A young battery cell maker is opening formation lines and needs a workstation at the end of each one. Formed cells arrive in trays, a few of them faulty. Today people search a printed list and sometimes pull the wrong cell. The workstation must read the tray, take each cell's result from the plant network, offer one faulty cell at a time and show which of eight bins takes it. The operator moves the cell by hand and confirms.

The first stations go straight onto running lines, so wearing parts must be catalogue items or simple to remake. Trays are slid in by hand from the front. The cells are charged, so whatever touches one must insulate. A cell occasionally leaks; drips must be caught above the control gear. The station's state must be visible across the hall. Emergency stops must be in reach, and fingers kept from moving parts.

The maker is a small special-machine builder with a sheet-metal shop. It has no press tools or moulds, and two fitters build each station.

| Target or limit | Value |
|---|---|
| Volume | 20 a year |
| Size with everything fitted | at most 1750 wide, 1150 deep, 2250 high (mm) |
| Mass, full tray, empty bins | at most 225 kg |
| Height at which trays slide in | 750 to 950 mm |
| Tray (given) | 370 wide, 404 deep, 58 high (mm); 8 x 5 pockets at 46 x 80 mm; 10 mm hole under each; tapered notch halfway along each side; RFID tag front right |
| Cell (given) | 18 x 65 x 130 mm, 0.3 kg |
| From one faulty cell to the next | at most 3 s |
| Height of the offered cell free to grip | at least 30 mm |
| Bins (given) | eight, 325 x 216 x 128 mm, 5 kg each when full |
| Supply | 220 V single phase, 600 W; air at 0.6 MPa; Ethernet |
| Finger guarding | ISO 13857 |

The designer's answer:

**What the tray and bins dictate**

1. **Loads.** A full tray weighs 40 × 0.3 + 2.4 = 14.4 kg, so apron and tray plate are rated at 150 N. Four full bins weigh 20 kg, so each side carries 200 N. Raising a cell takes only 3 N. The hard requirement is position: a pin has to find any of 40 holes of 10 mm.

2. **Lift from below.** A gripper over the tray would work where the operator's hands go and would need a guard there. Lamps alone would leave the wrong cell as easy to take as the right one. Forty fixed lifters would need forty cylinders. One pin on two crossed slides under the deck serves every pocket and leaves the top free.

3. **Four bins on each side.** Eight in one row at 222 mm pitch would be 1776 mm deep, against 1150 allowed. Four with their long sides front to back would still exceed 1300 mm. With long sides outward, four take 888 mm and the station is 1551 mm wide. The row is longer than the 700 mm cabinet, so the side housings run 230 mm forward and put a lamp beside every bin.

**Getting the tray home**

4. **Apron and guides.** The apron is level with the tray plate at 863 mm. It is 230 mm deep, so a tray waiting on it has its centre 24 mm behind the front bend. That is too little: 141 × 24 / 178 = 19 N on the tray's front edge tips it off. With 100 mm more apron the rear cells would be 820 mm from the operator, too far to reach well. Instead a notice on the apron's front lip forbids letting go of a tray that still overhangs the bend; once past it, apron and tray plate carry its whole length. A notice stops no fall, so this hazard stays open: a hold-down over the tray's edges or a folding support must be added before release. Acetal guides with 15° lead-ins gather a tray up to 18 mm off line and leave 1.5 mm of play.

5. **A cone takes out the play.** A 20 mm bore cylinder at 0.5 MPa gives 157 N, about 140 N after friction. Its 15° cone enters the tray's right notch, presses the tray against the left guide and wedges it back onto its stops from up to 3 mm short. With friction of 0.2 the side force is 140 / tan(15° + 11.3°) = 283 N. That would bend the piston rod, so the cone runs in a reamed bore in the right guide and a floating joint couples it to the rod. Fingers could reach the notch from above as the cone closes, so an acetal guard on the right guide covers it, 3 mm above the tray.

**Putting an 8 mm pin through a 10 mm hole**

6. **The stage hangs from the deck.** There is 1 mm of room round the pin, and a welded frame cannot promise that. Four turned pillars with spigots hang a 14 mm aluminium shelf from the 12 mm deck, and the tray plate is dowelled to the same deck. In aluminium the deck weighs 13 kg; steel would weigh 38. With 100 N in the middle of the 684 mm between pillars, the shelf sags FL³/48EI = 0.12 mm.

7. **Two screw drives from one set of parts.** A belt would be fast enough, but needs a tensioner and a return pulley at each axis. A 12 mm ball screw of 10 mm lead gives 300 mm/s at 1800 rpm. The 200 W servo's 0.64 Nm gives 0.64 × 2π / 0.01 × 0.9 = 360 N. Moving about 10 kg at 3 m/s² takes 30 N plus drag, so the motor is larger than the duty needs. At its peak of 1.9 Nm the thrust is 1070 N. The coupling is rated at 3 Nm, and the four M3 screws of the bearing retainer see 1070 / (4 × 5.03) = 53 MPa.

8. **Rails where the load is.** The lower slide has two rails 300 mm apart. The cross slide needs only one, because the pin stands 5 mm from its centreline and between the centres of its two runners. Each axis travels 400 mm between its stops and 378 mm between its limit switches, against 322 and 320 mm between the outer pockets.

9. **An air lifter.** The pin needs only two positions, and air is there for the clamp. A guided 10 mm cylinder at 0.25 MPa gives 19.6 N, about 17 N after friction: enough for a cell, and gentle on a jammed one. The pin is acetal.

**One cell up, thirty-nine out of reach**

10. **A slotted clear plate.** The 75 mm stroke raises a cell by 49 mm, 35 mm proud of the plate. Its foot is then still 6 mm inside the tray pocket and its upper part is in a slot with 2 mm of room all round, so it stands upright on one pin. The other cells end 12 mm below the plate's top and cannot be gripped. Two posts locate the plate from the tray plate, since folded covers are not accurate enough.

**Cabinet, bins and screen**

11. **Frame.** Posts are 30 × 70 × 3 tube. The cross slide with its motor is 647 mm long and the shelf 720 mm, which sets a cabinet 700 deep and 850 wide.

12. **Wings.** Each is a 6 mm aluminium plate on two gussets. With the wing's own 56 N, the front gusset takes about 172 N at 185 mm from the post, or 32 Nm; over 77 mm of height its top bolt is pulled with 415 N. A spacer on the housing's arm holds up the wing's front inner corner. Bins only rest on the plate, so aluminium bars stand 20 mm high round its three open edges and keep them from being pushed off.

13. **Leaks.** Two windows in the shelf let drips through to a removable stainless pan, folded in the shop with welded corners. A catalogue pan of 650 × 530 mm would leave the shelf's ends 35 mm outside it, and a large spill could miss it. This one is 726 × 550 mm, past the shelf on every side, and 16 mm high, as the pillar screws leave 18 mm. Below it, the control gear has its own screwed steel cover.

14. **Screen and light.** Both stand on a 35 × 2 stainless mast. The light's lenses, 1842 to 1988 mm up, stand above everything but the light's own cap and so show across the hall. Pressing the screen with 30 N, 468 mm above the deck, bends the mast by 0.2 mm.

15. **Stopping.** Both stop buttons and both door switches act on a safety relay. It cuts the drives' torque, the contactor and the air. The right button is in reach, 325 mm behind the housings' front edge; the left one is 695 mm behind it and must move forward, or its reach be shown.

16. **Leads.** Two drag chains feed the moving axes. The lower has a 60 mm radius, ten diameters of the motor lead. Fixed leads run in ducts and on tie mounts.

**Making twenty a year without tooling**

- Frame: sawn tube and laser-cut plates, welded and powder coated. Rivet nuts give threads in the tube.
- Panels, doors, covers, brackets and pan: laser cut and folded, so every flange is a straight bend.
- Stage: milled aluminium. Rail grooves and dowel holes come from one set-up; each groove is 0.5 mm wide of its rail, which is pushed against one datum flank.
- Tray plate in phenolic laminate and guide plate in acrylic: routed. Both insulate.
- Bought: screws, rails, bearings, servos, cylinders, controls, lamps, feet and bins. Whatever wears is among these, or is a plain turned, milled, routed or folded piece.

**Order of assembly and service**

1. Weld and coat the frame; fit feet and ducts.
2. Build the control plate on the bench and pass it through the 790 × 633 mm door opening.
3. Build both slides, pillars and deck on the bench and lower them in together. The cross motor reaches 10 mm past the rear top rail's inner face, so it goes in afterwards from the rear.
4. Slide in the pan and hang the doors.
5. Fit tray plate, guides, clamp and mast, then the covers and guide plate.
6. Add apron, wings with their rails, and screen; wire, pipe, test and close the panels.

For service, the pan comes out through the doors, and six screws release the guide plate.

**Check against the brief**

| Target | Verdict |
|---|---|
| 20 a year | no part needs its own press tool or mould; the two fitters' hours per station are to be worked out |
| Size | met: 1551 × 1015 × 2002 mm of 1750 × 1150 × 2250, bins and conduit included |
| Mass | estimated at 187 kg, perhaps 202; to be weighed |
| Tray height | met: 863 mm, between 750 and 950 |
| Tray and cell | reach met: 378 mm of travel for 322 and 320; the tolerances from tray to pin must still be summed against the 1 mm of room |
| Read tray, get results, show bin, confirm | RFID head, network socket, lamps and touch screen are drawn; reading to be tested, PLC program to be written |
| Next cell in 3 s | 0.5 down + 1.2 across + 0.5 up = 2.2 s at the longest move; to be tested |
| 30 mm of cell to grip | met: 35 mm |
| Eight bins of 5 kg | they fit; sag of the wing's outer front corner to be tested |
| Supply | at 1800 rpm two motors give 2 × 0.64 × 188 = 241 W, with the 150 W supply 391 W before losses; 600 W to be measured. Air met, with 0.5 MPa used of 0.6; Ethernet met by its socket |
| ISO 13857 | met at the tray plate: a 10 mm hole asks for 20 mm, and the lowered pin is 23 mm down. At the clamp's notch the guard's 3 mm gap asks for 2 mm, and the cone is 21 mm down. The raised pin and the clamp need their own risk assessment. The PLC's program must let neither out unless the tray sensor sees a tray |

Weak spots I accept:

- The rear bins lie about 0.8 m behind the housings' front edge, so the operator steps sideways; rare grades belong there.
- The screen's lower right corner overhangs the rear row, leaving 33 mm above a cell as it clears its slot.
- The pan reaches only 3 mm past the shelf's ends, because the open doors leave 731 mm for its 726. Its way out must be tried.

design.py (build123d, millimetres) builds the pieces and their assembly, and ends with product, the parts list, where each made piece names the folder of its shop programs. Its other words: bodies: what moves as one, the first standing still; joins: how the copies of a body hold; joints: a tree, each at 0 in the pose drawn; holds_by: the pair that keeps a setting, or hand, or load; stops: copies that meet at the end of a range; loops: pins that close a linkage; couples: gears, screws, belts and cables; followers: pushed along until they touch; cables: drawn only; order: each copy with the way it comes from, and how far; show: about six seconds of the product at work; comes_out: pulls right out; along: threaded on before the wire is fixed; carries: the load of its use; yearly: how many are made in a year; spec: the ratings, loads, sizes and flows of such a product; drives: what moves each axis; tools: tool points with their payload; unit: two parts of one bought reducer or screw. Part 1 of 5:

FILE: design.py
"""Rework sorter: raises faulty battery cells out of their tray, and shows the operator which bin takes each."""

import functools
import math

from build123d import *


# ---------------------------------------------------------------- sizes

PITCH = {3: 0.5, 4: 0.7, 5: 0.8, 6: 1, 8: 1.25, 16: 2}  # ISO metric coarse
CLEAR = {3: 3.4, 4: 4.5, 5: 5.5, 6: 6.6, 8: 9}  # clearance holes
LOOSE = {4: 6, 5: 6.6, 6: 7.5, 8: 10}  # clearance holes across bends and welds
COUNTERBORE = {4: 8, 5: 9.5}
RIVET_HOLE, RIVET_L, RIVET_PLAIN = {4: 6, 5: 7, 6: 9}, {4: 11, 5: 12, 6: 14}, 4.5  # flush rivet nuts in the tubes
CLINCH = {4: (5.4, 7.9), 5: (6.4, 8.7)}  # clinch nuts in sheet: hole, body
WASHER = {4: (4.3, 12, 1), 6: (6.4, 17, 3)}  # bore, outside, thickness: ISO 7093, and hardened to DIN 6340 where it bridges a spigot's hole
COAT = 0.2  # powder on both faces of a sheet
DOWEL, DOWEL_SEAT, DOWEL_SLIP, DOWEL_L = 6, 5.98, 6.03, 16  # ISO 2338, pressed into the base and slipping in the part
LEAD_IN, SPIGOT_PLAY = 0.5, 0.05
COUNTERSINK = 11.2  # for ISO 10642 M5

# Frame
CAB_X, CAB_Y = 425, 350  # half width, half depth
FRAME_Z0, FRAME_Z1 = 50, 843
TUBE, POST_D, RAIL_H, FASCIA_H = 30, 70, 60, 100
THIN_WALL, THICK_WALL = 2, 3
CAP_T = 8
MID_Z = 440
OPEN_X, OPEN_Y = CAB_X - TUBE, CAB_Y - POST_D  # half openings between the posts
POST_X, POST_Y = CAB_X - TUBE / 2, CAB_Y - POST_D / 2
INNER_Y = CAB_Y - TUBE
POST_Z0, POST_L = FRAME_Z0 + CAP_T, FRAME_Z1 - FRAME_Z0 - 2 * CAP_T
LOWER_BAY = (FRAME_Z0 + RAIL_H, MID_Z)
UPPER_BAY = (MID_Z + RAIL_H, FRAME_Z1 - TUBE)
FASCIA_Z = FRAME_Z1 - FASCIA_H
DECK_BOLT_DY = 18
CROSS_Y = (-110, 160)  # the front one is doubled below, for the backplate
FLOOR_Z, FLOOR_T, FLOOR_RIM, FLOOR_EARTH_AT = 60, 1.2, 20, (-373, 220)
STRAP_X, STRAP_Z, STRAP_W, STRAP_T = (-245, 245), (85, 465), 30, 5
STUB_W, STUB_H, STUB_Z, STUB_CAP_T = 100, 50, 840, 5
STUB_ROOT_T, ROOT_WELD = 8, 7  # the root plate, and room for the weld behind it
FOOT_D, FOOT_H = 80, 100

# Panels and doors
PANEL_T, PANEL_RIM, PANEL_GAP, PANEL_SUNK, PANEL_EAR = 1.2, 20, 3, 1, 42
TAB, TAB_T, TAB_HOLE, TAB_CORNER = 40, 5, 22, 14
PULL_L, PULL_W, PULL_CUT = 126, 57, (104, 40)
PANEL_PULL_Y, PANEL_PULL_DROP = 122, 60
VENT_Y, VENT_Z, VENT, VENT_T, VENT_HOLE, LOUVRES = -147, 235, 170, 18, 116, 13
FAN, FAN_T, FAN_HOLES = 120, 25, 105  # standard 120 fan
DOOR_T, DOOR_D, DOOR_X, DOOR_Z = 1.5, 20, (2, 391), (114, 740)
DOOR_PULL_X = 66
HINGE_X, HINGE_IN, HINGE_HOLE, BUSH_FLANGE, DOOR_OPENS = 381, 8, 8, 2, 120
STAY_PIVOT, STAY_PIN_AT, STAY_W, STAY_T = (211, 12), (200, -298), 18, 4  # the pivot stands so far behind the door's face
STAY_STANDOFF, STAY_PIN_D, STAY_PLAY, STAY_TAB = (7.1, 6), 8, 0.25, (30, 36)
CATCH_X, DOOR_SWITCH_X, CATCH_Z, CATCH_HOLES = 45, 130, 757, 30
CATCH_SCREW_X = [s * x + d * CATCH_HOLES / 2 for s in (-1, 1) for x in (CATCH_X, DOOR_SWITCH_X) for d in (-1, 1)]
EARTH_IN, LUG_L = 11, 18  # the earth studs of doors and panels stand in a rim, so far behind the face

# Service panel, in the upper right opening: y and z in the cabinet
ISOLATOR_AT, ISOLATOR_HOLES = (-170, 690), 36
INLETS = {"Mains inlet": (-170, 570), "Network socket": (-115, 570), "Air inlet": (10, 703)}
REGULATOR_AT, DUMP_AT, AIR_PORT = (170, 700), (98, 700), (3, 24)  # the ports lie so far above these places, and so far out
AIR_EARS, REGULATOR_EARS_UP, DUMP_EARS_UP = 30, 18, -13
MANIFOLD_AT, MANIFOLD_HOLES = (10, 590), 30
LEAD_HOLE, GROMMET_AT = 10, (98, 770)

# Deck and bay
DECK_T = 12
DECK_Z = FRAME_Z1 + DECK_T
WINDOW = (424, 440)
WIRE_WAY, WAY_L = 40, 290  # the cable ducts, and the holes above the two that rise at the rear posts
WIRE_WAY_AT = (OPEN_X - WIRE_WAY / 2, INNER_Y - WIRE_WAY / 2)
FLOOR_WAY_Y, FLOOR_WAY_Z, REAR_WAY_Z, REAR_WAY_GAP, RISER_Z = 105, FLOOR_Z + FLOOR_T + WIRE_WAY / 2, MID_Z + RAIL_H / 2, 45, (270, 660)
DROP_Y, POST_WAY_Y, SIDE_WAY_Z, FASCIA_WAY_Z = -75, -300, 485, 790  # where leads are tied to the frame
PLATE_T, PLATE_X, PLATE_Y = 8, 232, (-350, 215)
WORK_Z = DECK_Z + PLATE_T
PLATE_SCREWS = [(s * 222, y) for s in (-1, 1) for y in (-300, -90, 150)]
PLATE_DOWELS, DOWEL_SLOT = [(-222, 190), (-222, -260)], 8  # a hole and a slot
COLUMNS, ROWS, CELL_PITCH, FIELD_Y = 8, 5, (46, 80), -20
CELL = (18, 65, 130)
POCKETS = [((i - (COLUMNS - 1) / 2) * CELL_PITCH[0], FIELD_Y + (j - (ROWS - 1) / 2) * CELL_PITCH[1]) for j in range(ROWS) for i in range(COLUMNS)]
PIN_HOLE = 10
TRAY, TRAY_FLOOR = (370, 404, 58), 3
TRAY_LABEL_AT = (160, 40)
TRAY_RIB_X, TRAY_RIB, TRAY_RECESS, TRAY_RECESS_Z = (-98, -46, -23, 0, 23, 46, 98), 3, 6, (8, 48)
TRAY_REAR = FIELD_Y + TRAY[1] / 2
GUIDE_W, GUIDE_H, GUIDE_Y0, GUIDE_PLAY = 22, 55, -344, 1.5
GUIDE_NOSE, GUIDE_TAPER = 4, 15  # the lead-in stands at this angle to the tray's way
GUIDE_RAMP = (GUIDE_W - GUIDE_NOSE) / math.tan(math.radians(GUIDE_TAPER))
GUIDE_X = {-1: -(TRAY[0] + GUIDE_W) / 2, 1: (TRAY[0] + GUIDE_W) / 2 + GUIDE_PLAY}  # the clamp presses the tray against the left one
GUIDE_SCREW_Y = (-220, -95, 35, 160)  # reached through the deck's window
STOP, STOP_X, STOP_HOLES = (40, 16, 30), 120, 20
READER_Y, READER_HOLES = -225, 28
TRAY_SENSOR, TRAY_SENSOR_HOLES, TRAY_SENSOR_GAP = (32, 12, 23), 24, 3.5  # of its range of 5, so it sees a tray within 1.5 of the stops, from where the cone draws it home
TRAY_SENSOR_Y = TRAY_REAR + TRAY_SENSOR_GAP + TRAY_SENSOR[1] / 2
CONE_D, CONE_TIP, CONE_ANGLE, CONE_L, CONE_PLAY = 20, 13, 15, 35, 0.1  # it runs in a reamed bore of the right guide, which takes its side load
CONE_AHEAD, CONE_IN, NOTCH_DEPTH = 1, 11.5, 12.5  # the cone bears on the rear flank of the tray's notch, and draws the tray home from 3 short
CONE_SLOPE = math.tan(math.radians(CONE_ANGLE))
NOTCH_W = CONE_TIP + 2 * (CONE_IN * CONE_SLOPE + CONE_AHEAD)
NOTCH_GUARD, NOTCH_GUARD_X, NOTCH_GUARD_HOLES = (60, 12, 6), 173, 40  # length, height, and the step under which the tray passes with 3 to spare; its edge stays clear of the cells
CLAMP_Y, CLAMP_Z, CLAMP_BRACKET_X, CLAMP_HOLES, CLAMP_TRAVEL = FIELD_Y + CONE_AHEAD, 890, 247, 24, 14
CLAMP_BRACKET_W, CLAMP_ROD_WAY, CLAMP_FOOT, CLAMP_FOOT_HOLES = 84, 12, 38, [(26, -32), (26, 32)]
FLOAT_D, FLOAT_L, FLOAT_NECK = 16, 22, (7, 4)  # the floating joint M4 between rod and cone

# Covers
COVER_T, COVER_Z, BAY_X, BEAM_X, NOSE_Y, BAY_REAR = 2, 1002, 210, 320, -580, 200
STUB_X = (BEAM_X + CAB_X) / 2
STUB_Y0 = NOSE_Y + COVER_T + STUB_CAP_T
STUB_L = -CAB_Y - STUB_ROOT_T - STUB_Y0
NOSE_SCREW = (351, 850)
CLEAT_T, CLEAT_W, CLEAT_H, CLEAT_FOOT, CLEAT_HOLE_Z, CLEAT_HOLE_X = 3, 30, 32, 36, 20, 24
CLEAT_SIDE_Y, CLEAT_END_X, CLEAT_REAR_X = (-230, 200), 260, (-120, 170)
LAMP_X, LAMP_HOLE, BUTTON_HOLE = 375, 16.2, 22.3
START_AT, RESET_AT = (255, 10), (355, -515)
STOP_BOX_AT, STOP_BOX, STOP_BOX_HOLES = {-1: (285, 115), 1: (290, -255)}, 62, 22
GRID_T, GRID_X, GRID_Y, GRID_R, GRID_SLOT, GRID_SLOT_R = 8, 235, (-305, 225), 5, (22, 69), 4
GRID_LEAD_IN = 3  # at 45 degrees round the underside of each slot
GRID_SIDE_SCREWS, GRID_REAR_SCREWS = [(224, -160), (224, 75)], [(-95, 215), (95, 215)]
GRID_POSTS = [(-x, y) for x, y in GRID_SIDE_SCREWS]  # under the left two screws: they locate the guide plate from the tray plate, by a hole and a slot
GRID_POST_D, GRID_POST_SPIGOT, GRID_POST_SLOT, GRID_POST_WAY, GRID_POST_THREAD_L = 12, (8, GRID_T - 0.1), 11, 15, 16.5  # the washer nips the acrylic and seats on the spigot
GRID_POST_L = COVER_Z - WORK_Z
PLUG_SLOT, PLUG_L, READER_LEAD_Z, SENSOR_LEAD_Z = 14, 24, 930, 880

# Apron and wings
APRON_T, APRON_X, APRON_LIP = 2, 233, 31
BAR_T, BAR_H, BAR_Y, BAR_END_HOLE = 15, 28, (-505, -385), 9
BAR_Z = WORK_Z - APRON_T - BAR_H
BRACKET_T, BRACKET_W, BRACKET_HOLE, BRACKET_Z0 = 3, 50, 30, 745
BOLT_IN = 12  # the wall bolts stand so much nearer the cheek
APRON_BRACKET_X, APRON_BOLT_Z = 175, (758, 808)
APRON_CHEEK = [(60, 765), (64, 812), (175, 817)]
APRON_NOTICE, APRON_NOTICE_Z = (220, 20), 845  # on the front lip, where no tray rubs it
WING_T, WING_Z, WING_X, WING_Y = 6, 857, (427, 775), (-555, 340)
WING_BOLT_Z, WING_SCREW_X, WING_KNOB_X, WING_REST_Y = (760, 800, 822), 490, 655, -540
WING_CHEEK = [(30, 745), (52, 818), (265, 834)]
WING_RAIL, WING_RAIL_L, WING_END_RAIL_L = (8, 20), 885, 320  # bars on edge round the wing's three open sides
WING_RAIL_HOLES, WING_END_RAIL_HOLES = (-420, -140, 140, 420), (-120, 120)
WING_RAIL_AT = (WING_X[1] - WING_RAIL[0] / 2, sum(WING_Y) / 2)
WING_END_RAILS_AT = [(606, WING_Y[0] + WING_RAIL[0] / 2), (606, WING_Y[1] - WING_RAIL[0] / 2)]
WING_RAIL_SCREWS = [(WING_RAIL_AT[0], WING_RAIL_AT[1] + d) for d in WING_RAIL_HOLES] + [(x + d, y) for x, y in WING_END_RAILS_AT for d in (-120, 120)]
REST_AF = 8
BIN, BIN_X, BIN_PITCH, BIN_CARD_Z = (325, 216, 128), 613, 222, 80
BIN_RIB_X, BIN_RIB_H = (-75, -45, -15, 15, 45, 75), 18
BIN_Y = [225 - k * BIN_PITCH for k in range(4)]

# Mast and screen
MAST_AT, MAST_D, MAST_WALL, MAST_TOP = (83, 292), 35, 2, 1597
FLANGE_D, FLANGE_T, FLANGE_PCD, MAST_WAY = 100, 6, 75, 28
FLANGE_HOLES = [(FLANGE_PCD / 2 * math.cos(a), FLANGE_PCD / 2 * math.sin(a)) for a in (math.radians(45 + 90 * k) for k in range(4))]
HEAD_H, HEAD_D, HEAD_COLLAR, HEAD_TAPER = 96, 28, 2, 50
HEAD_SPIGOT, HEAD_SPIGOT_L, HEAD_BORE, HEAD_THREAD_L, HEAD_SCREW_Z = 30.7, 35, 18.5, 12, (10, 25)
CONDUIT_D, CONDUIT_Z = 25, 1673
CONDUIT_BOW = [(108, 1666), (171, 1651), (234, 1629), (297, 1595), (359, 1540), (394, 1481), (406, 1423), (393, 1364), (357, 1325)]  # out from the mast, height
SCREEN_TURN, SCREEN_Z, SCREEN_MAST = -18, 1323, (96, 115)
BOX, BOX_T, FRONT_RIM, BOX_RETURN = (386, 90, 296), 1.5, 12, 38
BEZEL, GLASS, SCREEN_CUT = (290, 224), (233, 178), (268, 202)
SCREEN_SCREWS = [(u * 140, z * 80) for u in (-1, 1) for z in (-1, 1)]
FRONT_KNOBS, FRONT_SCREWS = [(-168, -75), (-168, 75)], [(-168, 127), (168, 127)]
HALF_W, HALF_H, HALF_GAP, HALF_HOLES, HALF_Z = 70, 20, 1, 52, (-125, 125)
ELBOW_AT, ELBOW_L = (-140, -21), 40
TOWER_D, TIER_Z, TIER_H, TIER_PITCH, TOWER_H = 60, 149, 42, 52, 309

# Slides: s runs along the screw toward its motor, t across it, h up from the base
TRAVEL, LEAD, SCREW_D, AXIS_H, DECK_H = 400, 10, 12, 32, 58
NUT_HOME = 11  # the nut's flange at the low limit
NUT_D, NUT_FLANGE_T, NUT_L, NUT_PCD = 24, 10, 48, 32  # SFS1210 ball nut
NUT_HOLES = [(a * NUT_PCD / 2 * math.cos(math.radians(30)), b * NUT_PCD / 2 * math.sin(math.radians(30))) for a in (-1, 1) for b in (-1, 1)]
HOUSING_L, HOUSING_W, HOUSING_H0, HOUSING_BORE = NUT_L - NUT_FLANGE_T, 50, 10, 24.4  # the nut finds its height on the screw: its flange is tightened last, with the slide at the fixed bearing
HOUSING_S = NUT_FLANGE_T + HOUSING_L / 2
HOUSING_HOLES = [(a * 11, b * 18) for a in (-1, 1) for b in (-1, 1)]
FLAG_T, FLAG_HOLES, FLAG_H = 1.5, 8, 23
FREE_T, FIXED_S, FIXED_T, MOTOR_S, MOTOR_PLATE_T = 14, 470, 22, 550, 12
SHIELD_W, SHIELD_T, SHIELD_END, SHIELD_HOLES, SHIELD_S = 22, 1.5, (10, 36), 28, (-FREE_T / 2, FIXED_S + 5)  # the cover over each screw
SHIELD_WAY = (26, 9.5)  # its groove in the nut housing
FREE_SEAT, FIXED_SEAT = (22, 8, 18), (26, 15.7, 20)  # bore, depth, shoulder: a 608 that floats, and a pair of 7000 that stands proud for the retainer to clamp
END_W, THRUST_W, JOURNAL_FIT = 7, 8, 0.005  # k5
BLOCK_W, BLOCK_TOP, BLOCK_BOLT, BLOCK_DOWEL, SHOULDER_R = (66, 36), 50, 26, 12, 3.5
MOTOR_PLATE_W, MOTOR_PLATE_TOP, MOTOR_BOLT, MOTOR_DOWEL = (96, 64), 64, 42, 33
MOTOR, MOTOR_PILOT, MOTOR_PCD, MOTOR_SHAFT, MOTOR_L = 60, 50, 70, 14, 80  # 60 mm servo flange
MOTOR_SEAT = MOTOR_PILOT + 0.04
MOTOR_HOLES = [(a * MOTOR_PCD / 2 * math.cos(math.pi / 4), b * MOTOR_PCD / 2 * math.cos(math.pi / 4)) for a in (-1, 1) for b in (-1, 1)]
RETAINER, RETAINER_T, RETAINER_HOLE = 35, 3, 21
RETAINER_HOLES = [(a * 13, b * 13) for a in (-1, 1) for b in (-1, 1)]
COUPLING_S, COUPLING_L, HUB_L, BUFFER_T = 504, 30, 11, 11
HUB_SCREWS = [(10.5, 5, z) for z in (HUB_L / 2, COUPLING_L - HUB_L / 2)]
RAIL_L, RAIL_PITCH, RUNNER_H, RUNNER_HOLES, RUNNER_PITCH = 540, 60, 28, 26, 66  # size 15 profile rail
RAIL_HOLES = [(k - 4) * RAIL_PITCH for k in range(9)]
SEAT_RELIEF = 0.5  # rails and runners are screwed down against the flank toward -t, their datum; the other flank stands clear
RAIL_SEAT, RAIL_SEAT_R = (RAIL_L + 12, 15 + SEAT_RELIEF, 1.5), 4  # the groove that lines a rail up with the screw's dowels
RUNNER_SEAT = (34 + SEAT_RELIEF, 2.5)  # the slot that lines a saddle up with its runners
SADDLE = (128, 40, DECK_H - RUNNER_H + RAIL_SEAT[2] + RUNNER_SEAT[1])
RUNNER_S = (-RUNNER_PITCH / 2, RUNNER_PITCH / 2)
SADDLE_BORES = [(s + a * RUNNER_HOLES / 2, b * RUNNER_HOLES / 2) for s in RUNNER_S for a in (-1, 1) for b in (-1, 1)]
SADDLE_TAPS, SADDLE_BORE_DEPTH = [(-57, -10), (57, 10)], 15.5
SADDLE_DOWELS = [(s, -t) for s, t in SADDLE_TAPS]
SENSOR_S, SENSOR_T = (36, 90, 444), -36  # limit, home, limit
CHAIN_H, CHAIN_WALL, CHAIN_FLOOR, CHAIN_END_L, CHAIN_HOLE_X = 20, 4, 2.5, 30, 10
X_CHAIN_W, X_CHAIN_HOLES, X_CHAIN_R = 40, 28, 60  # inside width; the radius is ten diameters of the motor's lead
Y_CHAIN_W, Y_CHAIN_HOLES = 20, 10
PAN, PAN_T, PAN_Y = (726, 550, 16), 1, -10  # past the shelf on every side, yet under the pillar screws and between the open doors
SHELF_T, SHELF_X, SHELF_Y, SHELF_Z = 14, (-360, 360), (-225, 250), 511
DRAIN, DRAIN_T, PLATE_R = (360, 64), 97, 8  # a window on each side of the lower screw lets drips fall into the pan
PILLAR_D, PILLAR_SPIGOT, PILLAR_THREAD_L = 30, (12, 8), 22  # the shelf hangs from the deck, and takes its place and level from it
PILLARS, PILLAR_L = [(a * 342, y) for a in (-1, 1) for y in (-200, 160)], FRAME_Z1 - SHELF_Z
X_ZERO, X_SCREW_Y, X_RAIL_T, X_RAIL_S, X_CHAIN_Y = 272, -34, 150, 232, 222
BEAM_T, BEAM_S, BEAM_ACROSS = 12, (-FREE_T, MOTOR_S), (-60, 120)
BEAM_Z = SHELF_Z + DECK_H + BEAM_T
Y_ZERO, Y_RAIL_T, Y_RAIL_S, Y_CHAIN_T = -300, 55, 266, 100
X_SADDLE_T, X_HOUSING_T = 20, 28  # where they lie under the beam, with every screw clear of the cross rail
STEP_FOOT, STEP_TOP, STEP_HOLE = 32, 36, 22  # the bracket that lifts the lower chain's end above the beam's edge
STEP_H = SHELF_Z + 2 * X_CHAIN_R - BEAM_Z
PIN_S, PIN_T, Y_SADDLE_S = 69, 60, 55  # from the cross slide's nut flange
CARRIAGE_T, CARRIAGE_ACROSS, CARRIAGE_R = 12, (-HOUSING_W / 2, 82), 7
CARRIAGE_Z = BEAM_Z + DECK_H + CARRIAGE_T
LIFT_STROKE, PIN_D, PIN_L, PIN_THREAD_L = 75, 8, 65, 13.5  # a raised cell stands 35 above the guide plate
PIN_GAP = 15  # the lowered pin travels 23 below the tray plate's top: ISO 13857 asks 20 behind a hole of 10
PIN_STUD_IN, PIN_STUD_L = 8, 20
LIFTER, LIFTER_HEAD, LIFTER_ROD_IN, LIFTER_PORTS = (46, 17, 110), 12, 93, (8, 101)  # the head plate's top above the body
LIFTER_Z = DECK_Z - PIN_GAP - PIN_L - LIFTER_HEAD - LIFTER[2]
LIFTER_HOLES = [(a * 8.5, z) for a in (-1, 1) for z in (12, 97)]
UPRIGHT, UPRIGHT_HOLES = (50, 10, 110), 15
UPRIGHT_T = PIN_T + (LIFTER[1] + UPRIGHT[1]) / 2
PICKED = (20, 1, 39)
PIN_X, PIN_Y = POCKETS[PICKED[0]]
Y_SCREW_X = PIN_X + PIN_T
X_NUT, Y_NUT = X_ZERO - (Y_SCREW_X - X_HOUSING_T) - HOUSING_S, PIN_Y - Y_ZERO - PIN_S
X_CHAIN_MOUTH, Y_CHAIN_MOUTH = PIN_T - BEAM_ACROSS[1] - STEP_TOP, NUT_HOME + TRAVEL / 2 + Y_SADDLE_S - SADDLE[0] / 2 + CHAIN_END_L

# Control box: x across, z above the floor
BACK_T, BACK_X, BACK_Z, BACK_RIM, BACK_BOLT_Z = 2, (-360, 360), (137, 430), 15, (155, 412)
BACK_Y = CROSS_Y[0] - TUBE / 2 - STRAP_T - BACK_T
HOOD_T, HOOD_X, HOOD_Z, HOOD_D, HOOD_FLANGE, HOOD_SCREW = 1.2, 336, (142, 425), 158, 23, (348, 105)
HOOD_VENT, HOOD_VENT_PITCH, HOOD_VENTS, HOOD_VENT_D = (4, 40), 10, 21, (40, 90)  # slots that no finger enters
DIN_X, DIN_Z, DIN_SCREW_X = (-262, 145), 320, (-210, -60, 110)  # EN 60715 rail 35 x 7.5
MODULES = {"Terminal row": (-229, 48, 60, 62), "Breaker": (-186.5, 35, 85, 75), "Contactor": (-146, 44, 77, 86), "Power supply": (-103.5, 39, 124, 113),
           "Safety relay": (-60.5, 45, 100, 115), "PLC": (37.5, 149, 90, 85), "Network switch": (124, 22, 100, 80)}  # middle, width, height, depth
END_STOP_X = (-258, 140)
DUCT_X, DUCT_Z, DUCT, DUCT_PITCH, DUCT_BARB, DUCT_SCREW_X = (-250, 250), 190, (40, 62), 20, 0.5, (-210, 0, 210)
BUSH_X, BUSH_HOLE, BUSH_BORE = 292, 52, 46
DRIVE_X, DRIVE, DRIVE_EARS = (172, 222), (44, 130, 136), 76
FILTER_X, FILTER_EARS = -295, 45
BOARD_X, BOARD, BOARD_T, STANDOFF_L = 292, (140, 60), 1.6, 12  # it stands on end
PLUG_PITCH, PLUG_H = 3.81, 9.2
BOARD_HOLES = [(0, 0)] + [(a * 64, b * 24) for a in (-1, 1) for b in (-1, 1)]
BOARD_PLUGS = {"supply": (-40, 17), "logic": (0, 17), "left wing": (40, 17), "auxiliary": (-40, -17), "valves": (0, -17), "right wing": (40, -17)}
EARTH_AT = (-295, 240)

X, Y, Z = Vector(1, 0, 0), Vector(0, 1, 0), Vector(0, 0, 1)
STANDING = (Align.CENTER, Align.CENTER, Align.MIN)
CUT = Mode.SUBTRACT
SIDES, SIDE_NAMES = (-1, 1), {-1: "left", 1: "right"}

# ---------------------------------------------------------------- features


def facing(point, way, along=None):
    """A place at the point, with its z along the way."""
    way = Vector(way)
    return Location(Plane(origin=point, x_dir=along or (Y if abs(way.X) > 0.9 else X), z_dir=way))


def block(x0, x1, y0, y1, z0, z1, mode=Mode.ADD):
    with Locations(((x0 + x1) / 2, (y0 + y1) / 2, (z0 + z1) / 2)):
        Box(abs(x1 - x0), abs(y1 - y0), abs(z1 - z0), mode=mode)


def rods(d, points, way, length, mode=Mode.ADD):
    with Locations(*[facing(p, way) for p in points]):
        Cylinder(d / 2, length, align=STANDING, mode=mode)


def holes(d, points, way, depth):
    rods(d, points, way, depth, CUT)


def cones(d0, d1, points, way, depth):
    with Locations(*[facing(p, way) for p in points]):
        Cone(d0 / 2, d1 / 2, depth, align=STANDING, mode=CUT)


def blind_threads(d, points, way, depth):
    """Tapped holes, drilled three pitches deeper."""
    core, deep = d - PITCH[d], depth + 3 * PITCH[d]
    holes(d, points, way, depth)
    holes(core, points, way, deep)
    cones(core, 0, [Vector(p) + way * deep for p in points], way, core / 2 / math.tan(math.radians(59)))


def slab(plane, w, h, r, thickness, at=((0, 0),), mode=Mode.ADD):
    """Rectangles with round corners, raised from a plane."""
    with BuildSketch(plane) as outline:
        with Locations(*at):
            RectangleRounded(w, h, r)
    extrude(outline.sketch, thickness, dir=plane.z_dir, mode=mode)


def prism(plane, corners, thickness, mode=Mode.ADD):
    with BuildSketch(plane) as outline:
        Polygon(*corners, align=None)
    extrude(outline.sketch, thickness, dir=plane.z_dir, mode=mode)


def hexagon(af, z0, z1, mode=Mode.ADD):
    with BuildSketch(Plane.XY.offset(z0)) as outline:
        RegularPolygon(af / 2, 6, major_radius=False)
    extrude(outline.sketch, z1 - z0, dir=Z, mode=mode)


def turned(*profile, mode=Mode.ADD):
    """A profile of (radius, z) turned about z."""
    with BuildSketch(Plane.XZ) as outline:
        Polygon(*profile, align=None)
    revolve(outline.sketch, Axis.Z, mode=mode)


def tube(plane, w, h, wall, length):
    slab(plane, w, h, wall + 1, length)
    slab(plane, w - 2 * wall, h - 2 * wall, 1, length, mode=CUT)


def flange(a, b, out, way, t, leg, lap=0.0):
    """A right-angle bend of inside radius t on the sheet's edge a to b, taken on its outer face. The leg is measured outside, and laps past both ends to close the corners."""
    a, b = Vector(a), Vector(b)
    along = (b - a).normalized()
    with BuildSketch(Plane(origin=a + way * 2 * t, x_dir=out, z_dir=out.cross(way))) as bend:
        Circle(2 * t)
        Circle(t, mode=CUT)
        Rectangle(2 * t, 2 * t, align=(Align.MIN, Align.MAX), mode=Mode.INTERSECT)
    extrude(bend.sketch, (b - a).length, dir=along)
    p, q = a - along * lap + out * t + way * 2 * t, b + along * lap + out * 2 * t + way * leg
    block(p.X, q.X, p.Y, q.Y, p.Z, q.Z)


def pan(x0, x1, y0, y1, t, rim, ear=0.0, sides="WESN"):
    """A sheet on z = 0 with its rims folded up, by its outside sizes. With an ear, the rims stop that far from the corners."""
    a, b, c, d = x0 + 2 * t * ("W" in sides), x1 - 2 * t * ("E" in sides), y0 + 2 * t * ("S" in sides), y1 - 2 * t * ("N" in sides)
    block(a, b, c, d, 0, t)
    short, lap = (ear - 2 * t, 0) if ear else (0, (t - 0.3) * (len(sides) == 4))
    edges = {"W": ((a, c + short), (a, d - short), -X), "E": ((b, c + short), (b, d - short), X), "S": ((a + short, c), (b - short, c), -Y), "N": ((a + short, d), (b - short, d), Y)}
    for side in sides:
        flange(*edges[side], Z, t, rim, lap)


def corners(a, b):
    return [(i * a, j * b) for i in SIDES for j in SIDES]


# ---------------------------------------------------------------- frame

def corner_post():
    tube(Plane.XY, TUBE, POST_D, THICK_WALL, POST_L)
    holes(RIVET_HOLE[6], [(TUBE / 2, -BOLT_IN, z - POST_Z0) for z in WING_BOLT_Z], -X, THICK_WALL)


def make_post():
    with BuildPart() as post:
        corner_post()
    return post.part


def make_mirrored_post():
    with BuildPart() as post:
        corner_post()
        mirror(about=Plane.XZ, mode=Mode.REPLACE)
    return post.part


def make_foot_plate():
    with BuildPart() as plate:
        slab(Plane.XY, TUBE, POST_D, THICK_WALL + 1, CAP_T)
        holes(16, [(0, 0)], Z, CAP_T)
    return plate.part


def make_post_cap():
    with BuildPart() as cap:
        slab(Plane.XY, TUBE, POST_D, THICK_WALL + 1, CAP_T)
        holes(8, [(0, s * DECK_BOLT_DY) for s in SIDES], Z, CAP_T)
    return cap.part


def make_side_rail():
    with BuildPart() as rail:
        tube(Plane.YZ.offset(-OPEN_Y), TUBE, RAIL_H, THIN_WALL, 2 * OPEN_Y)
    return rail.part


def make_side_top_rail():
    with BuildPart() as rail:
        tube(Plane.YZ.offset(-OPEN_Y), TUBE, TUBE, THIN_WALL, 2 * OPEN_Y)
    return rail.part


def make_rear_rail():
    with BuildPart() as rail:
        tube(Plane.YZ.offset(-OPEN_X), TUBE, RAIL_H, THIN_WALL, 2 * OPEN_X)
    return rail.part


def make_rear_top_rail():
    with BuildPart() as rail:
        tube(Plane.YZ.offset(-OPEN_X), TUBE, TUBE, THIN_WALL, 2 * OPEN_X)
    return rail.part


def make_sill():
    with BuildPart() as sill:
        tube(Plane.YZ.offset(-OPEN_X), TUBE, RAIL_H, THICK_WALL, 2 * OPEN_X)
        holes(RIVET_HOLE[5], [(s * HINGE_X, HINGE_IN - TUBE / 2, RAIL_H / 2) for s in SIDES], -Z, THICK_WALL)
    return sill.part


def make_fascia():
    middle = FASCIA_Z + FASCIA_H / 2
    with BuildPart() as fascia:
        tube(Plane.YZ.offset(-OPEN_X), TUBE, FASCIA_H, THICK_WALL, 2 * OPEN_X)
        holes(RIVET_HOLE[5], [(s * HINGE_X, HINGE_IN - TUBE / 2, -FASCIA_H / 2) for s in SIDES], Z, THICK_WALL)
        holes(RIVET_HOLE[6], [(s * APRON_BRACKET_X - BOLT_IN, -TUBE / 2, z - middle) for s in SIDES for z in APRON_BOLT_Z], Y, THICK_WALL)
        holes(RIVET_HOLE[4], [(x, TUBE / 2, CATCH_Z - middle) for x in CATCH_SCREW_X], -Y, THICK_WALL)
    return fascia.part


def make_crossmember():
    with BuildPart() as member:
        tube(Plane.YZ.offset(-OPEN_X), TUBE, TUBE, THIN_WALL, 2 * OPEN_X)
    return member.part


def stub(side):
    with BuildPart() as arm:
        tube(Plane.YZ, STUB_W, STUB_H, THICK_WALL, STUB_L)
        holes(RIVET_HOLE[5], [(WING_REST_Y - STUB_Y0, -side * STUB_W / 2, WING_Z - WING_T - REST_AF / 2 - STUB_Z)], Y * side, THICK_WALL)
    return arm.part


def make_left_stub():
    return stub(-1)


def make_right_stub():
    return stub(1)


def make_stub_cap():
    with BuildPart() as cap:
        slab(Plane.XY, STUB_W, STUB_H, THICK_WALL + 1, STUB_CAP_T)
        holes(5, [(NOSE_SCREW[0] - STUB_X, NOSE_SCREW[1] - STUB_Z)], Z, STUB_CAP_T)
    return cap.part


def make_stub_root():  # takes the stub's whole section, and is welded to fascia and post in front and on top
    with BuildPart() as root:
        slab(Plane.XY, STUB_W, STUB_H, THICK_WALL + 1, STUB_ROOT_T)
    return root.part


def make_stay_tab():
    with BuildPart() as tab:
        block(-STAY_TAB[0] / 2, STAY_TAB[0] / 2, 0, STAY_TAB[1], -CAP_T, 0)
        holes(6, [(0, STAY_PIN_AT[1] + INNER_Y)], -Z, CAP_T)
    return tab.part


def make_panel_tab():
    with BuildPart() as tab:
        prism(Plane.XY.offset(-TAB_T / 2), [(0, 0), (TAB, 0), (TAB, TAB - TAB_CORNER), (TAB - TAB_CORNER, TAB), (0, TAB)], TAB_T)
        holes(5, [(TAB_HOLE, TAB_HOLE, -TAB_T / 2)], Z, TAB_T)
    return tab.part


def make_backplate_strap():
    with BuildPart() as strap:
        block(-STRAP_W / 2, STRAP_W / 2, 0, STRAP_Z[1] - STRAP_Z[0], 0, STRAP_T)
        holes(5, [(0, z - STRAP_Z[0]) for z in BACK_BOLT_Z], Z, STRAP_T)
    return strap.part


def make_floor():
    with BuildPart() as floor:
        pan(-OPEN_X, OPEN_X, -INNER_Y, INNER_Y, FLOOR_T, FLOOR_RIM)  # its rims are dressed to the rails before welding
        holes(5, [FLOOR_EARTH_AT], Z, FLOOR_T)  # for the frame's earth stud
    return floor.part


def make_drip_pan():  # its corners are welded tight
    length, width, high = PAN
    with BuildPart() as tray:
        pan(-length / 2, length / 2, -width / 2, width / 2, PAN_T, high)
    return tray.part


# ---------------------------------------------------------------- panels and doors: outer face on z = 0, y up

def panel(half, bay):
    high = (bay[1] - bay[0]) / 2
    pan(PANEL_GAP - half, half - PANEL_GAP, PANEL_GAP - high, high - PANEL_GAP, PANEL_T, PANEL_RIM, PANEL_EAR)
    holes(LOOSE[5], corners(half - TAB_HOLE, high - TAB_HOLE), Z, PANEL_T)
    holes(5, [(0, PANEL_GAP - high, EARTH_IN)], Y, PANEL_T)  # for the earth stud


def pull_places(bay):
    return [(s * PANEL_PULL_Y, (bay[1] - bay[0]) / 2 - PANEL_PULL_DROP) for s in SIDES]


VENT_AT = (VENT_Y, VENT_Z - sum(LOWER_BAY) / 2)
VENT_SCREWS = [(VENT_AT[0] + a, VENT_AT[1] + b) for a, b in corners(FAN_HOLES / 2, FAN_HOLES / 2)]


def make_upper_side_panel():
    with BuildPart() as side:
        panel(OPEN_Y, UPPER_BAY)
        slab(Plane.XY, *PULL_CUT, 3, PANEL_T, pull_places(UPPER_BAY), CUT)
    return side.part


def make_lower_side_panel():
    with BuildPart() as side:
        panel(OPEN_Y, LOWER_BAY)
        slab(Plane.XY, *PULL_CUT, 3, PANEL_T, pull_places(LOWER_BAY), CUT)
        holes(VENT_HOLE, [VENT_AT], Z, PANEL_T)
        holes(CLEAR[4], VENT_SCREWS, Z, PANEL_T)
    return side.part


def make_upper_rear_panel():
    with BuildPart() as rear:
        panel(OPEN_X, UPPER_BAY)
    return rear.part


def make_lower_rear_panel():
    with BuildPart() as rear:
        panel(OPEN_X, LOWER_BAY)
    return rear.part


def serviced(at, dy=0, dz=0):
    """A place in the cabinet's right side, on the service panel."""
    return -at[0] - dy, at[1] + dz - sum(UPPER_BAY) / 2


ISOLATOR_SCREWS = [(s * ISOLATOR_HOLES / 2,) * 2 for s in SIDES]
AIR_SCREWS = [serviced(at, s * AIR_EARS, dz) for at, dz in ((REGULATOR_AT, REGULATOR_EARS_UP), (DUMP_AT, DUMP_EARS_UP)) for s in SIDES]
MANIFOLD_SCREWS = [serviced(MANIFOLD_AT, s * MANIFOLD_HOLES / 2) for s in SIDES]


def make_service_panel():
    with BuildPart() as side:
        panel(OPEN_Y, UPPER_BAY)
        holes(20.5, [serviced(at) for at in INLETS.values()], Z, PANEL_T)
        holes(10, [serviced(ISOLATOR_AT)], Z, PANEL_T)
        holes(LEAD_HOLE, [serviced(GROMMET_AT)], Z, PANEL_T)
        holes(CLEAR[4], [serviced(ISOLATOR_AT, *p) for p in ISOLATOR_SCREWS] + MANIFOLD_SCREWS, Z, PANEL_T)
        holes(CLINCH[4][0], AIR_SCREWS, Z, PANEL_T)
    return side.part


def make_door():
    high = (DOOR_Z[1] - DOOR_Z[0]) / 2
    with BuildPart() as door:
        pan(*DOOR_X, -high, high, DOOR_T, DOOR_D)
        slab(Plane.XY, *PULL_CUT[::-1], 3, DOOR_T, [(DOOR_PULL_X, 0)], CUT)
        holes(HINGE_HOLE, [(HINGE_X, -high, HINGE_IN)], Y, 2 * high)
        holes(STAY_STANDOFF[0], [(STAY_PIVOT[0], -high, STAY_PIVOT[1])], Y, 2 * high)  # in both rims, so that one door serves both sides
        holes(5, [(DOOR_X[1], 0, EARTH_IN)], -X, DOOR_T)  # for the earth stud
    return door.part


def stay_reach(angle):
    """From the stay's pivot to its pin, with the right door open so far."""
    hinge = Vector(HINGE_X, HINGE_IN - CAB_Y)
    return Vector(STAY_PIN_AT) - hinge - (Vector(STAY_PIVOT[0], STAY_PIVOT[1] - CAB_Y) - hinge).rotate(Axis.Z, angle)


def make_door_stay():  # its slot ends before the door meets the post
    near, far = stay_reach(0).length - 3, stay_reach(DOOR_OPENS).length - STAY_PLAY
    with BuildPart() as stay:
        with BuildSketch():
            with Locations((far / 2 + 2, 0)):
                SlotCenterToCenter(far + 4, STAY_W)
            with Locations(((near + far) / 2, 0)):
                SlotCenterToCenter(far - near, STAY_PIN_D + 2 * STAY_PLAY, mode=CUT)
        extrude(amount=STAY_T)
        holes(7.5, [(0, 0)], Z, STAY_T)
    return stay.part


# ---------------------------------------------------------------- deck and tray fixture

def side_cleats(side):
    """Where each cleat of a side cover stands against its wall, and the way its foot points."""
    return [*[((side * (CAB_X - COVER_T), y), -X * side) for y in CLEAT_SIDE_Y], *[((side * CLEAT_END_X, s * (CAB_Y - COVER_T)), -Y * s) for s in SIDES]]


CLEATS = [*side_cleats(-1), *side_cleats(1), *[((x, CAB_Y - COVER_T), -Y) for x in CLEAT_REAR_X]]
DECK_BOLTS = [(x, y + s * DECK_BOLT_DY) for x, y in corners(POST_X, POST_Y) for s in SIDES]
GUIDE_SCREWS = [(GUIDE_X[s], y) for s in SIDES for y in GUIDE_SCREW_Y]
STOP_SCREWS = [(x + d, TRAY_REAR + STOP[1] / 2) for x, d in corners(STOP_X, STOP_HOLES / 2)]
TRAY_SENSOR_SCREWS = [(s * TRAY_SENSOR_HOLES / 2, TRAY_SENSOR_Y) for s in SIDES]
CLAMP_SCREWS = [(CLAMP_BRACKET_X + x, CLAMP_Y + y) for x, y in CLAMP_FOOT_HOLES]


def make_deck():
    with BuildPart() as deck:
        slab(Plane.XY, 2 * CAB_X - 2, 2 * CAB_Y - 2, 3, DECK_T)
        slab(Plane.XY, *WINDOW, 8, DECK_T, [(0, FIELD_Y)], CUT)
        slab(Plane.XY, WIRE_WAY, WIRE_WAY, 6, DECK_T, [(s * WIRE_WAY_AT[0], WIRE_WAY_AT[1]) for s in SIDES], CUT)
        slab(Plane.XY, 2 * (STUB_W + ROOT_WELD + 2), 2 * ROOT_WELD, 3, DECK_T, [(s * CAB_X, -CAB_Y) for s in SIDES], CUT)
        holes(MAST_WAY, [MAST_AT], Z, DECK_T)
        holes(LOOSE[8], DECK_BOLTS, Z, DECK_T)
        holes(8, [(MAST_AT[0] + x, MAST_AT[1] + y) for x, y in FLANGE_HOLES], Z, DECK_T)
        holes(5, [*PLATE_SCREWS, *[Vector(p) + way * CLEAT_HOLE_X for p, way in CLEATS], *CLAMP_SCREWS], Z, DECK_T)
        holes(CLEAR[4], GRID_POSTS, Z, DECK_T)
        holes(DOWEL_SEAT, PLATE_DOWELS, Z, DECK_T)
        holes(PILLAR_SPIGOT[0], PILLARS, Z, DECK_T)
    return deck.part


def make_tray_plate():
    with BuildPart() as plate:
        slab(Plane.XY, 2 * PLATE_X, PLATE_Y[1] - PLATE_Y[0], 3, PLATE_T, [(0, sum(PLATE_Y) / 2)])
        holes(PIN_HOLE, POCKETS, Z, PLATE_T)
        holes(CLEAR[5], PLATE_SCREWS + GUIDE_SCREWS + STOP_SCREWS, Z, PLATE_T)
        cones(COUNTERSINK, CLEAR[5], GUIDE_SCREWS + STOP_SCREWS, Z, (COUNTERSINK - CLEAR[5]) / 2)
        holes(DOWEL_SLIP, PLATE_DOWELS[:1], Z, PLATE_T)
        with BuildSketch(), Locations(PLATE_DOWELS[1]):
            SlotOverall(DOWEL_SLOT, DOWEL_SLIP, rotation=90)
        extrude(amount=PLATE_T, mode=CUT)
        holes(GRID_POST_SPIGOT[0], GRID_POSTS, Z, PLATE_T)
        holes(3, TRAY_SENSOR_SCREWS, Z, PLATE_T)
    return plate.part


def guide_ramp(side):
    """The ends of a guide's lead-in: its nose, and where it runs out."""
    return (side * (GUIDE_W / 2 - GUIDE_NOSE), GUIDE_Y0), (-side * GUIDE_W / 2, GUIDE_Y0 + GUIDE_RAMP)


def guide(side):
    """A rail along y about x = 0, with its lead-in at the front."""
    back = side * GUIDE_W / 2
    prism(Plane.XY, [(back, GUIDE_Y0), *guide_ramp(side), (-back, TRAY_REAR), (back, TRAY_REAR)], GUIDE_H)
    blind_threads(5, [(0, y) for y in GUIDE_SCREW_Y], Z, 14)


def make_left_guide():
    with BuildPart() as rail:
        guide(-1)
    return rail.part


def make_right_guide():
    with BuildPart() as rail:
        guide(1)
        holes(CONE_D, [(-GUIDE_W / 2, CLAMP_Y, CLAMP_Z - WORK_Z)], X, GUIDE_W)
        blind_threads(3, [(0, READER_Y + s * READER_HOLES / 2, GUIDE_H) for s in SIDES], -Z, 9)
        blind_threads(4, [(0, CLAMP_Y + s * NOTCH_GUARD_HOLES / 2, GUIDE_H) for s in SIDES], -Z, 10)
    return rail.part


def make_tray_stop():
    with BuildPart() as stop:
        Box(*STOP, align=STANDING)
        blind_threads(5, [(s * STOP_HOLES / 2, 0) for s in SIDES], Z, 14)
    return stop.part


def make_notch_guard():
    """Stands on the right guide, about its middle, and reaches over the tray's notch."""
    length, high, step = NOTCH_GUARD
    foot = 2 - GUIDE_W / 2  # set back, so that no tray catches on it
    with BuildPart() as guard:
        block(foot, GUIDE_W / 2, -length / 2, length / 2, 0, high)
        block(NOTCH_GUARD_X - GUIDE_X[1], foot, -length / 2, length / 2, step, high)
        holes(CLEAR[4], [(0, s * NOTCH_GUARD_HOLES / 2) for s in SIDES], Z, high)
    return guard.part


def make_clamp_cone():
    r, tip = (CONE_D - CONE_PLAY) / 2, CONE_TIP / 2
    with BuildPart() as cone:
        turned((0, 0), (r - LEAD_IN, 0), (r, LEAD_IN), (r, CONE_L - (r - tip) / CONE_SLOPE), (tip, CONE_L), (0, CONE_L))
        blind_threads(4, [(0, 0)], Z, PIN_THREAD_L)
    return cone.part


def spacer(d, length, spigot, thread, deep):
    """A round bar between two shoulders, with a tapped spigot at each end."""
    r, s, c = d / 2, spigot[0] / 2 - SPIGOT_PLAY / 2, LEAD_IN
    end = [(0, -spigot[1]), (s - c, -spigot[1]), (s, c - spigot[1]), (s, 0), (r, 0)]
    turned(*end, *[(x, length - z) for x, z in end[::-1]])
    blind_threads(thread, [(0, 0, -spigot[1])], Z, deep)
    blind_threads(thread, [(0, 0, length + spigot[1])], -Z, deep)


def make_guide_post():
    with BuildPart() as post:
        spacer(GRID_POST_D, GRID_POST_L, GRID_POST_SPIGOT, 4, GRID_POST_THREAD_L)
    return post.part


def angle(t, width, foot, height):
    """An angle whose back stands on x = 0 and whose foot lies on z = 0."""
    block(2 * t, foot, -width / 2, width / 2, 0, t)
    flange((2 * t, -width / 2), (2 * t, width / 2), -X, Z, t, height)


def make_clamp_bracket():  # holds the cylinder by its rod end, with room to set it in line with the guide's bore
    axis = CLAMP_Z - DECK_Z
    with BuildPart() as bracket:
        angle(BRACKET_T, CLAMP_BRACKET_W, CLAMP_FOOT, axis + 20)
        holes(CLEAR[5], CLAMP_FOOT_HOLES, Z, BRACKET_T)
        holes(LOOSE[5], [(0, y, axis + z) for y, z in corners(CLAMP_HOLES / 2, CLAMP_HOLES / 2)], X, BRACKET_T)
        holes(CLAMP_ROD_WAY, [(0, 0, axis)], X, BRACKET_T)
    return bracket.part


def make_cleat():
    with BuildPart() as cleat:
        angle(CLEAT_T, CLEAT_W, CLEAT_FOOT, CLEAT_H)
        holes(CLEAR[5], [(CLEAT_HOLE_X, 0)], Z, CLEAT_T)
        holes(CLINCH[5][0], [(0, 0, CLEAT_HOLE_Z)], X, CLEAT_T)
    return cleat.part


# ---------------------------------------------------------------- covers: top face on z = 0

OUTER_DROP, INNER_DROP = COVER_Z - DECK_Z - 1, COVER_Z - WORK_Z - 1
COVER_SCREW_Z = DECK_Z + CLEAT_HOLE_Z - COVER_Z


def open_slot(wall, at, width, z):
    """A slot from a wall's lower edge, which lets the cover down over a plug or rod at that height."""
    slab(wall, width, 2 * (z - WORK_Z) + width, width / 2 - 1, COVER_T, [(at, WORK_Z - COVER_Z)], CUT)


def stop_box_screws(side):
    return [(STOP_BOX_AT[side][0] + a, STOP_BOX_AT[side][1] + a) for a in (-STOP_BOX_HOLES, STOP_BOX_HOLES)]


def side_cover(side):
    """The housing beside the bay, as it stands on the right, with the openings of that side."""
    t, b, lap = COVER_T, 2 * COVER_T, COVER_T - 0.3
    inner, outer, nose, step, rear = BAY_X + b, CAB_X - b, NOSE_Y + b, b - CAB_Y, CAB_Y - b
    relief = BEAM_X - t
    prism(Plane.XY.offset(-t), [(inner, step), (relief, step), (relief, step + t), (BEAM_X, step + t), (BEAM_X, nose + t), (BEAM_X + b, nose + t), (BEAM_X + b, nose), (outer, nose), (outer, rear), (inner, rear)], t)
    flange((outer, nose), (outer, rear), X, -Z, t, OUTER_DROP, lap)
    flange((inner, step), (inner, rear), -X, -Z, t, INNER_DROP, lap)
    flange((inner, rear), (outer, rear), Y, -Z, t, OUTER_DROP, lap)
    flange((inner, step), (relief, step), -Y, -Z, t, INNER_DROP)
    flange((BEAM_X + b, nose), (outer, nose), -Y, -Z, t, COVER_Z - STUB_Z + STUB_H / 2)
    flange((BEAM_X + b, NOSE_Y, -b - t), (BEAM_X + b, NOSE_Y, STUB_Z + STUB_H / 2 + 1 - COVER_Z), -X, Y, t, -CAB_Y - NOSE_Y)
    holes(LAMP_HOLE, [(LAMP_X, y) for y in BIN_Y], -Z, t)
    holes(12, [STOP_BOX_AT[side]], -Z, t)
    holes(CLEAR[4], stop_box_screws(side), -Z, t)
    holes(LOOSE[5], [(CAB_X, y, COVER_SCREW_Z) for y in CLEAT_SIDE_Y], -X, t)
    holes(LOOSE[5], [(CLEAT_END_X, -CAB_Y, COVER_SCREW_Z), (CLEAT_END_X, CAB_Y - t, COVER_SCREW_Z), (NOSE_SCREW[0], NOSE_Y, NOSE_SCREW[1] - COVER_Z)], Y, t)


def make_left_cover():
    with BuildPart() as cover:
        side_cover(-1)
        holes(GRID_POST_WAY, GRID_SIDE_SCREWS, -Z, COVER_T)
        mirror(about=Plane.YZ, mode=Mode.REPLACE)
    return cover.part


def make_right_cover():
    with BuildPart() as cover:
        side_cover(1)
        holes(BUTTON_HOLE, [START_AT, RESET_AT], -Z, COVER_T)
        holes(CLINCH[4][0], GRID_SIDE_SCREWS, -Z, COVER_T)
        open_slot(Plane.YZ.offset(BAY_X), CLAMP_Y, CONE_D + 4, CLAMP_Z)
        open_slot(Plane.YZ.offset(BAY_X), READER_Y, PLUG_SLOT, READER_LEAD_Z)
    return cover.part


def make_rear_cover():
    t, b, half = COVER_T, 2 * COVER_T, BAY_X - 1.2
    with BuildPart() as cover:
        block(-half, half, BAY_REAR + b, CAB_Y - b, -t, 0)
        flange((-half, BAY_REAR + b), (half, BAY_REAR + b), -Y, -Z, t, INNER_DROP)
        flange((-half, CAB_Y - b), (half, CAB_Y - b), Y, -Z, t, OUTER_DROP)
        holes(MAST_D + 3, [MAST_AT], -Z, t)
        holes(CLINCH[4][0], GRID_REAR_SCREWS, -Z, t)
        holes(LOOSE[5], [(x, CAB_Y, COVER_SCREW_Z) for x in CLEAT_REAR_X], -Y, t)
        open_slot(Plane.XZ.offset(-BAY_REAR - t), 0, PLUG_SLOT, SENSOR_LEAD_Z)
    return cover.part


GRID_SCREWS = GRID_SIDE_SCREWS + GRID_REAR_SCREWS


def make_guide_plate():
    with BuildPart() as plate:
        slab(Plane.XY, 2 * GRID_X, GRID_Y[1] - GRID_Y[0], GRID_R, GRID_T, [(0, sum(GRID_Y) / 2)])
        slab(Plane.XY, *GRID_SLOT, GRID_SLOT_R, GRID_T, POCKETS, CUT)
        chamfer([edge for wire in plate.faces().sort_by(Axis.Z)[0].inner_wires() for edge in wire.edges()], GRID_LEAD_IN)
        holes(LOOSE[4], GRID_SCREWS, Z, GRID_T)
        holes(GRID_POST_SPIGOT[0], GRID_POSTS[:1], Z, GRID_T)
        with BuildSketch(), Locations(GRID_POSTS[1]):
            SlotOverall(GRID_POST_SLOT, GRID_POST_SPIGOT[0], rotation=90)
        extrude(amount=GRID_T, mode=CUT)
    return plate.part


# ---------------------------------------------------------------- apron and wings

def make_apron():
    """Top face on z = 0 and lips up, as it is folded."""
    with BuildPart() as apron:
        pan(-APRON_X, APRON_X, NOSE_Y, -CAB_Y - 0.5, APRON_T, APRON_LIP, sides="WES")
        holes(CLEAR[6], [(-APRON_X, y, WORK_Z - BAR_Z - BAR_END_HOLE) for y in BAR_Y], X, 2 * APRON_X)
    return apron.part

def make_apron_bar():
    half, corner = APRON_X - APRON_T - 0.25, 3
    with BuildPart() as bar:
        prism(Plane.XY.offset(-BAR_T / 2), [(-half, 0), (half, 0), (half, BAR_H - corner), (half - corner, BAR_H), (corner - half, BAR_H), (-half, BAR_H - corner)], BAR_T)
        blind_threads(6, [(s * APRON_BRACKET_X, 0) for s in SIDES], Y, 15)
        for s in SIDES:
            blind_threads(6, [(s * half, BAR_END_HOLE)], -X * s, 13)
    return bar.part


def bracket(cheek, top, bolts, screws, d):
    """A gusset out along x from a wall at x = 0, with both flanges toward +y and the upper one's holes on y = 0."""
    t, b, y, tip = BRACKET_T, 2 * BRACKET_T, -BRACKET_HOLE, cheek[-1][0]
    prism(Plane.XZ.offset(-y - t), [(b, BRACKET_Z0), *cheek, (tip, top - b), (b, top - b)], t)
    flange((b, y, BRACKET_Z0), (b, y, top - b - t), -X, Y, t, BRACKET_W)
    flange((b + t, y, top - b), (tip, y, top - b), Z, Y, t, BRACKET_W)
    holes(CLEAR[6], [(0, -BOLT_IN, z) for z in bolts], X, t)
    holes(LOOSE[d], [(x, 0, top) for x in screws], -Z, t)


def make_apron_bracket():
    with BuildPart() as gusset:
        bracket(APRON_CHEEK, BAR_Z, APRON_BOLT_Z, [-CAB_Y - y for y in BAR_Y], 6)
    return gusset.part


def make_wing_bracket():
    with BuildPart() as gusset:
        bracket(WING_CHEEK, WING_Z - WING_T, WING_BOLT_Z, [WING_SCREW_X - CAB_X, WING_KNOB_X - CAB_X], 5)
    return gusset.part


def make_mirrored_wing_bracket():
    with BuildPart() as gusset:
        bracket(WING_CHEEK, WING_Z - WING_T, WING_BOLT_Z, [WING_SCREW_X - CAB_X, WING_KNOB_X - CAB_X], 5)
        mirror(about=Plane.XZ, mode=Mode.REPLACE)
    return gusset.part


def make_wing():
    with BuildPart() as wing:
        slab(Plane.XY.offset(-WING_T / 2), WING_X[1] - WING_X[0], WING_Y[1] - WING_Y[0], 5, WING_T, [(sum(WING_X) / 2, sum(WING_Y) / 2)])
        holes(5, [(x, s * POST_Y, -WING_T / 2) for x in (WING_SCREW_X, WING_KNOB_X) for s in SIDES], Z, WING_T)
        holes(4, [(x, y, -WING_T / 2) for x, y in WING_RAIL_SCREWS], Z, WING_T)
    return wing.part


def edge_rail(length, spots):
    slab(Plane.XY, length, WING_RAIL[0], 2, WING_RAIL[1])
    holes(CLEAR[4], [(x, 0) for x in spots], Z, WING_RAIL[1])


def make_wing_rail():
    with BuildPart() as rail:
        edge_rail(WING_RAIL_L, WING_RAIL_HOLES)
    return rail.part


def make_wing_end_rail():
    with BuildPart() as rail:
        edge_rail(WING_END_RAIL_L, WING_END_RAIL_HOLES)
    return rail.part


# ---------------------------------------------------------------- mast and screen

MAST_L = MAST_TOP - DECK_Z


def make_mast():
    with BuildPart() as mast:
        rods(MAST_D, [(0, 0)], Z, MAST_L)
        holes(MAST_D - 2 * MAST_WALL, [(0, 0)], Z, MAST_L)
        holes(CLEAR[4], [(0, MAST_D / 2, MAST_L - z) for z in HEAD_SCREW_Z], -Y, 2 * MAST_WALL)
    return mast.part


def make_mast_flange():
    with BuildPart() as disc:
        rods(FLANGE_D, [(0, 0)], Z, FLANGE_T)
        holes(MAST_D + 0.3, [(0, 0)], Z, FLANGE_T)
        holes(CLEAR[8], FLANGE_HOLES, Z, FLANGE_T)
    return disc.part


def make_mast_head():
    spigot, neck, c = HEAD_SPIGOT / 2, HEAD_D / 2, LEAD_IN
    with BuildPart() as head:
        turned((0, -HEAD_SPIGOT_L), (spigot - 2 * c, -HEAD_SPIGOT_L), (spigot, 2 * c - HEAD_SPIGOT_L), (spigot, 0), (MAST_D / 2, 0), (MAST_D / 2, HEAD_COLLAR),
               (neck, HEAD_TAPER), (neck, HEAD_H - c), (neck - c, HEAD_H), (0, HEAD_H))
        holes(HEAD_BORE, [(0, 0, HEAD_H)], -Z, HEAD_H + HEAD_SPIGOT_L)
        holes(20, [(0, 0, HEAD_H)], -Z, HEAD_THREAD_L)  # M20 x 1.5 for the tower light
        holes(16, [(-neck, 0, CONDUIT_Z - MAST_TOP)], X, neck)  # M16 x 1.5 for the conduit fitting
        holes(4, [(0, 0, -z) for z in HEAD_SCREW_Z], Y, spigot)
    return head.part


BOX_X, BOX_Z = BOX[0] / 2 - BOX_T - 1, BOX[2] / 2 - BOX_T - 1
BOX_DEPTH = BOX[1] - BOX_T
HALF_BOLTS = [(SCREEN_MAST[0] + s * HALF_HOLES / 2, z) for s in SIDES for z in HALF_Z]


def make_screen_box():
    """Its back on z = 0, y up."""
    t = BOX_T
    with BuildPart() as box:
        pan(-BOX_X, BOX_X, -BOX_Z, BOX_Z, t, BOX_DEPTH - 2 * t)
        for s in SIDES:
            flange((s * BOX_X, 4 * t - BOX_Z, BOX_DEPTH - 2 * t), (s * BOX_X, BOX_Z - 4 * t, BOX_DEPTH - 2 * t), Z, -X * s, t, BOX_RETURN)
        holes(CLINCH[4][0], [(u, z, BOX_DEPTH) for u, z in FRONT_KNOBS + FRONT_SCREWS], -Z, t)
        holes(CLEAR[6], HALF_BOLTS, Z, t)
        holes(20.5, [ELBOW_AT], Z, t)
    return box.part


def make_screen_front():
    """Its face on z = 0, y down."""
    with BuildPart() as front:
        pan(-BOX[0] / 2, BOX[0] / 2, -BOX[2] / 2, BOX[2] / 2, BOX_T, FRONT_RIM)
        slab(Plane.XY, *SCREEN_CUT, 2, BOX_T, mode=CUT)
        holes(CLEAR[4], SCREEN_SCREWS, Z, BOX_T)
        holes(LOOSE[4], [(u, -z) for u, z in FRONT_KNOBS + FRONT_SCREWS], Z, BOX_T)
    return front.part


HALF_D = SCREEN_MAST[1] - BOX[1]
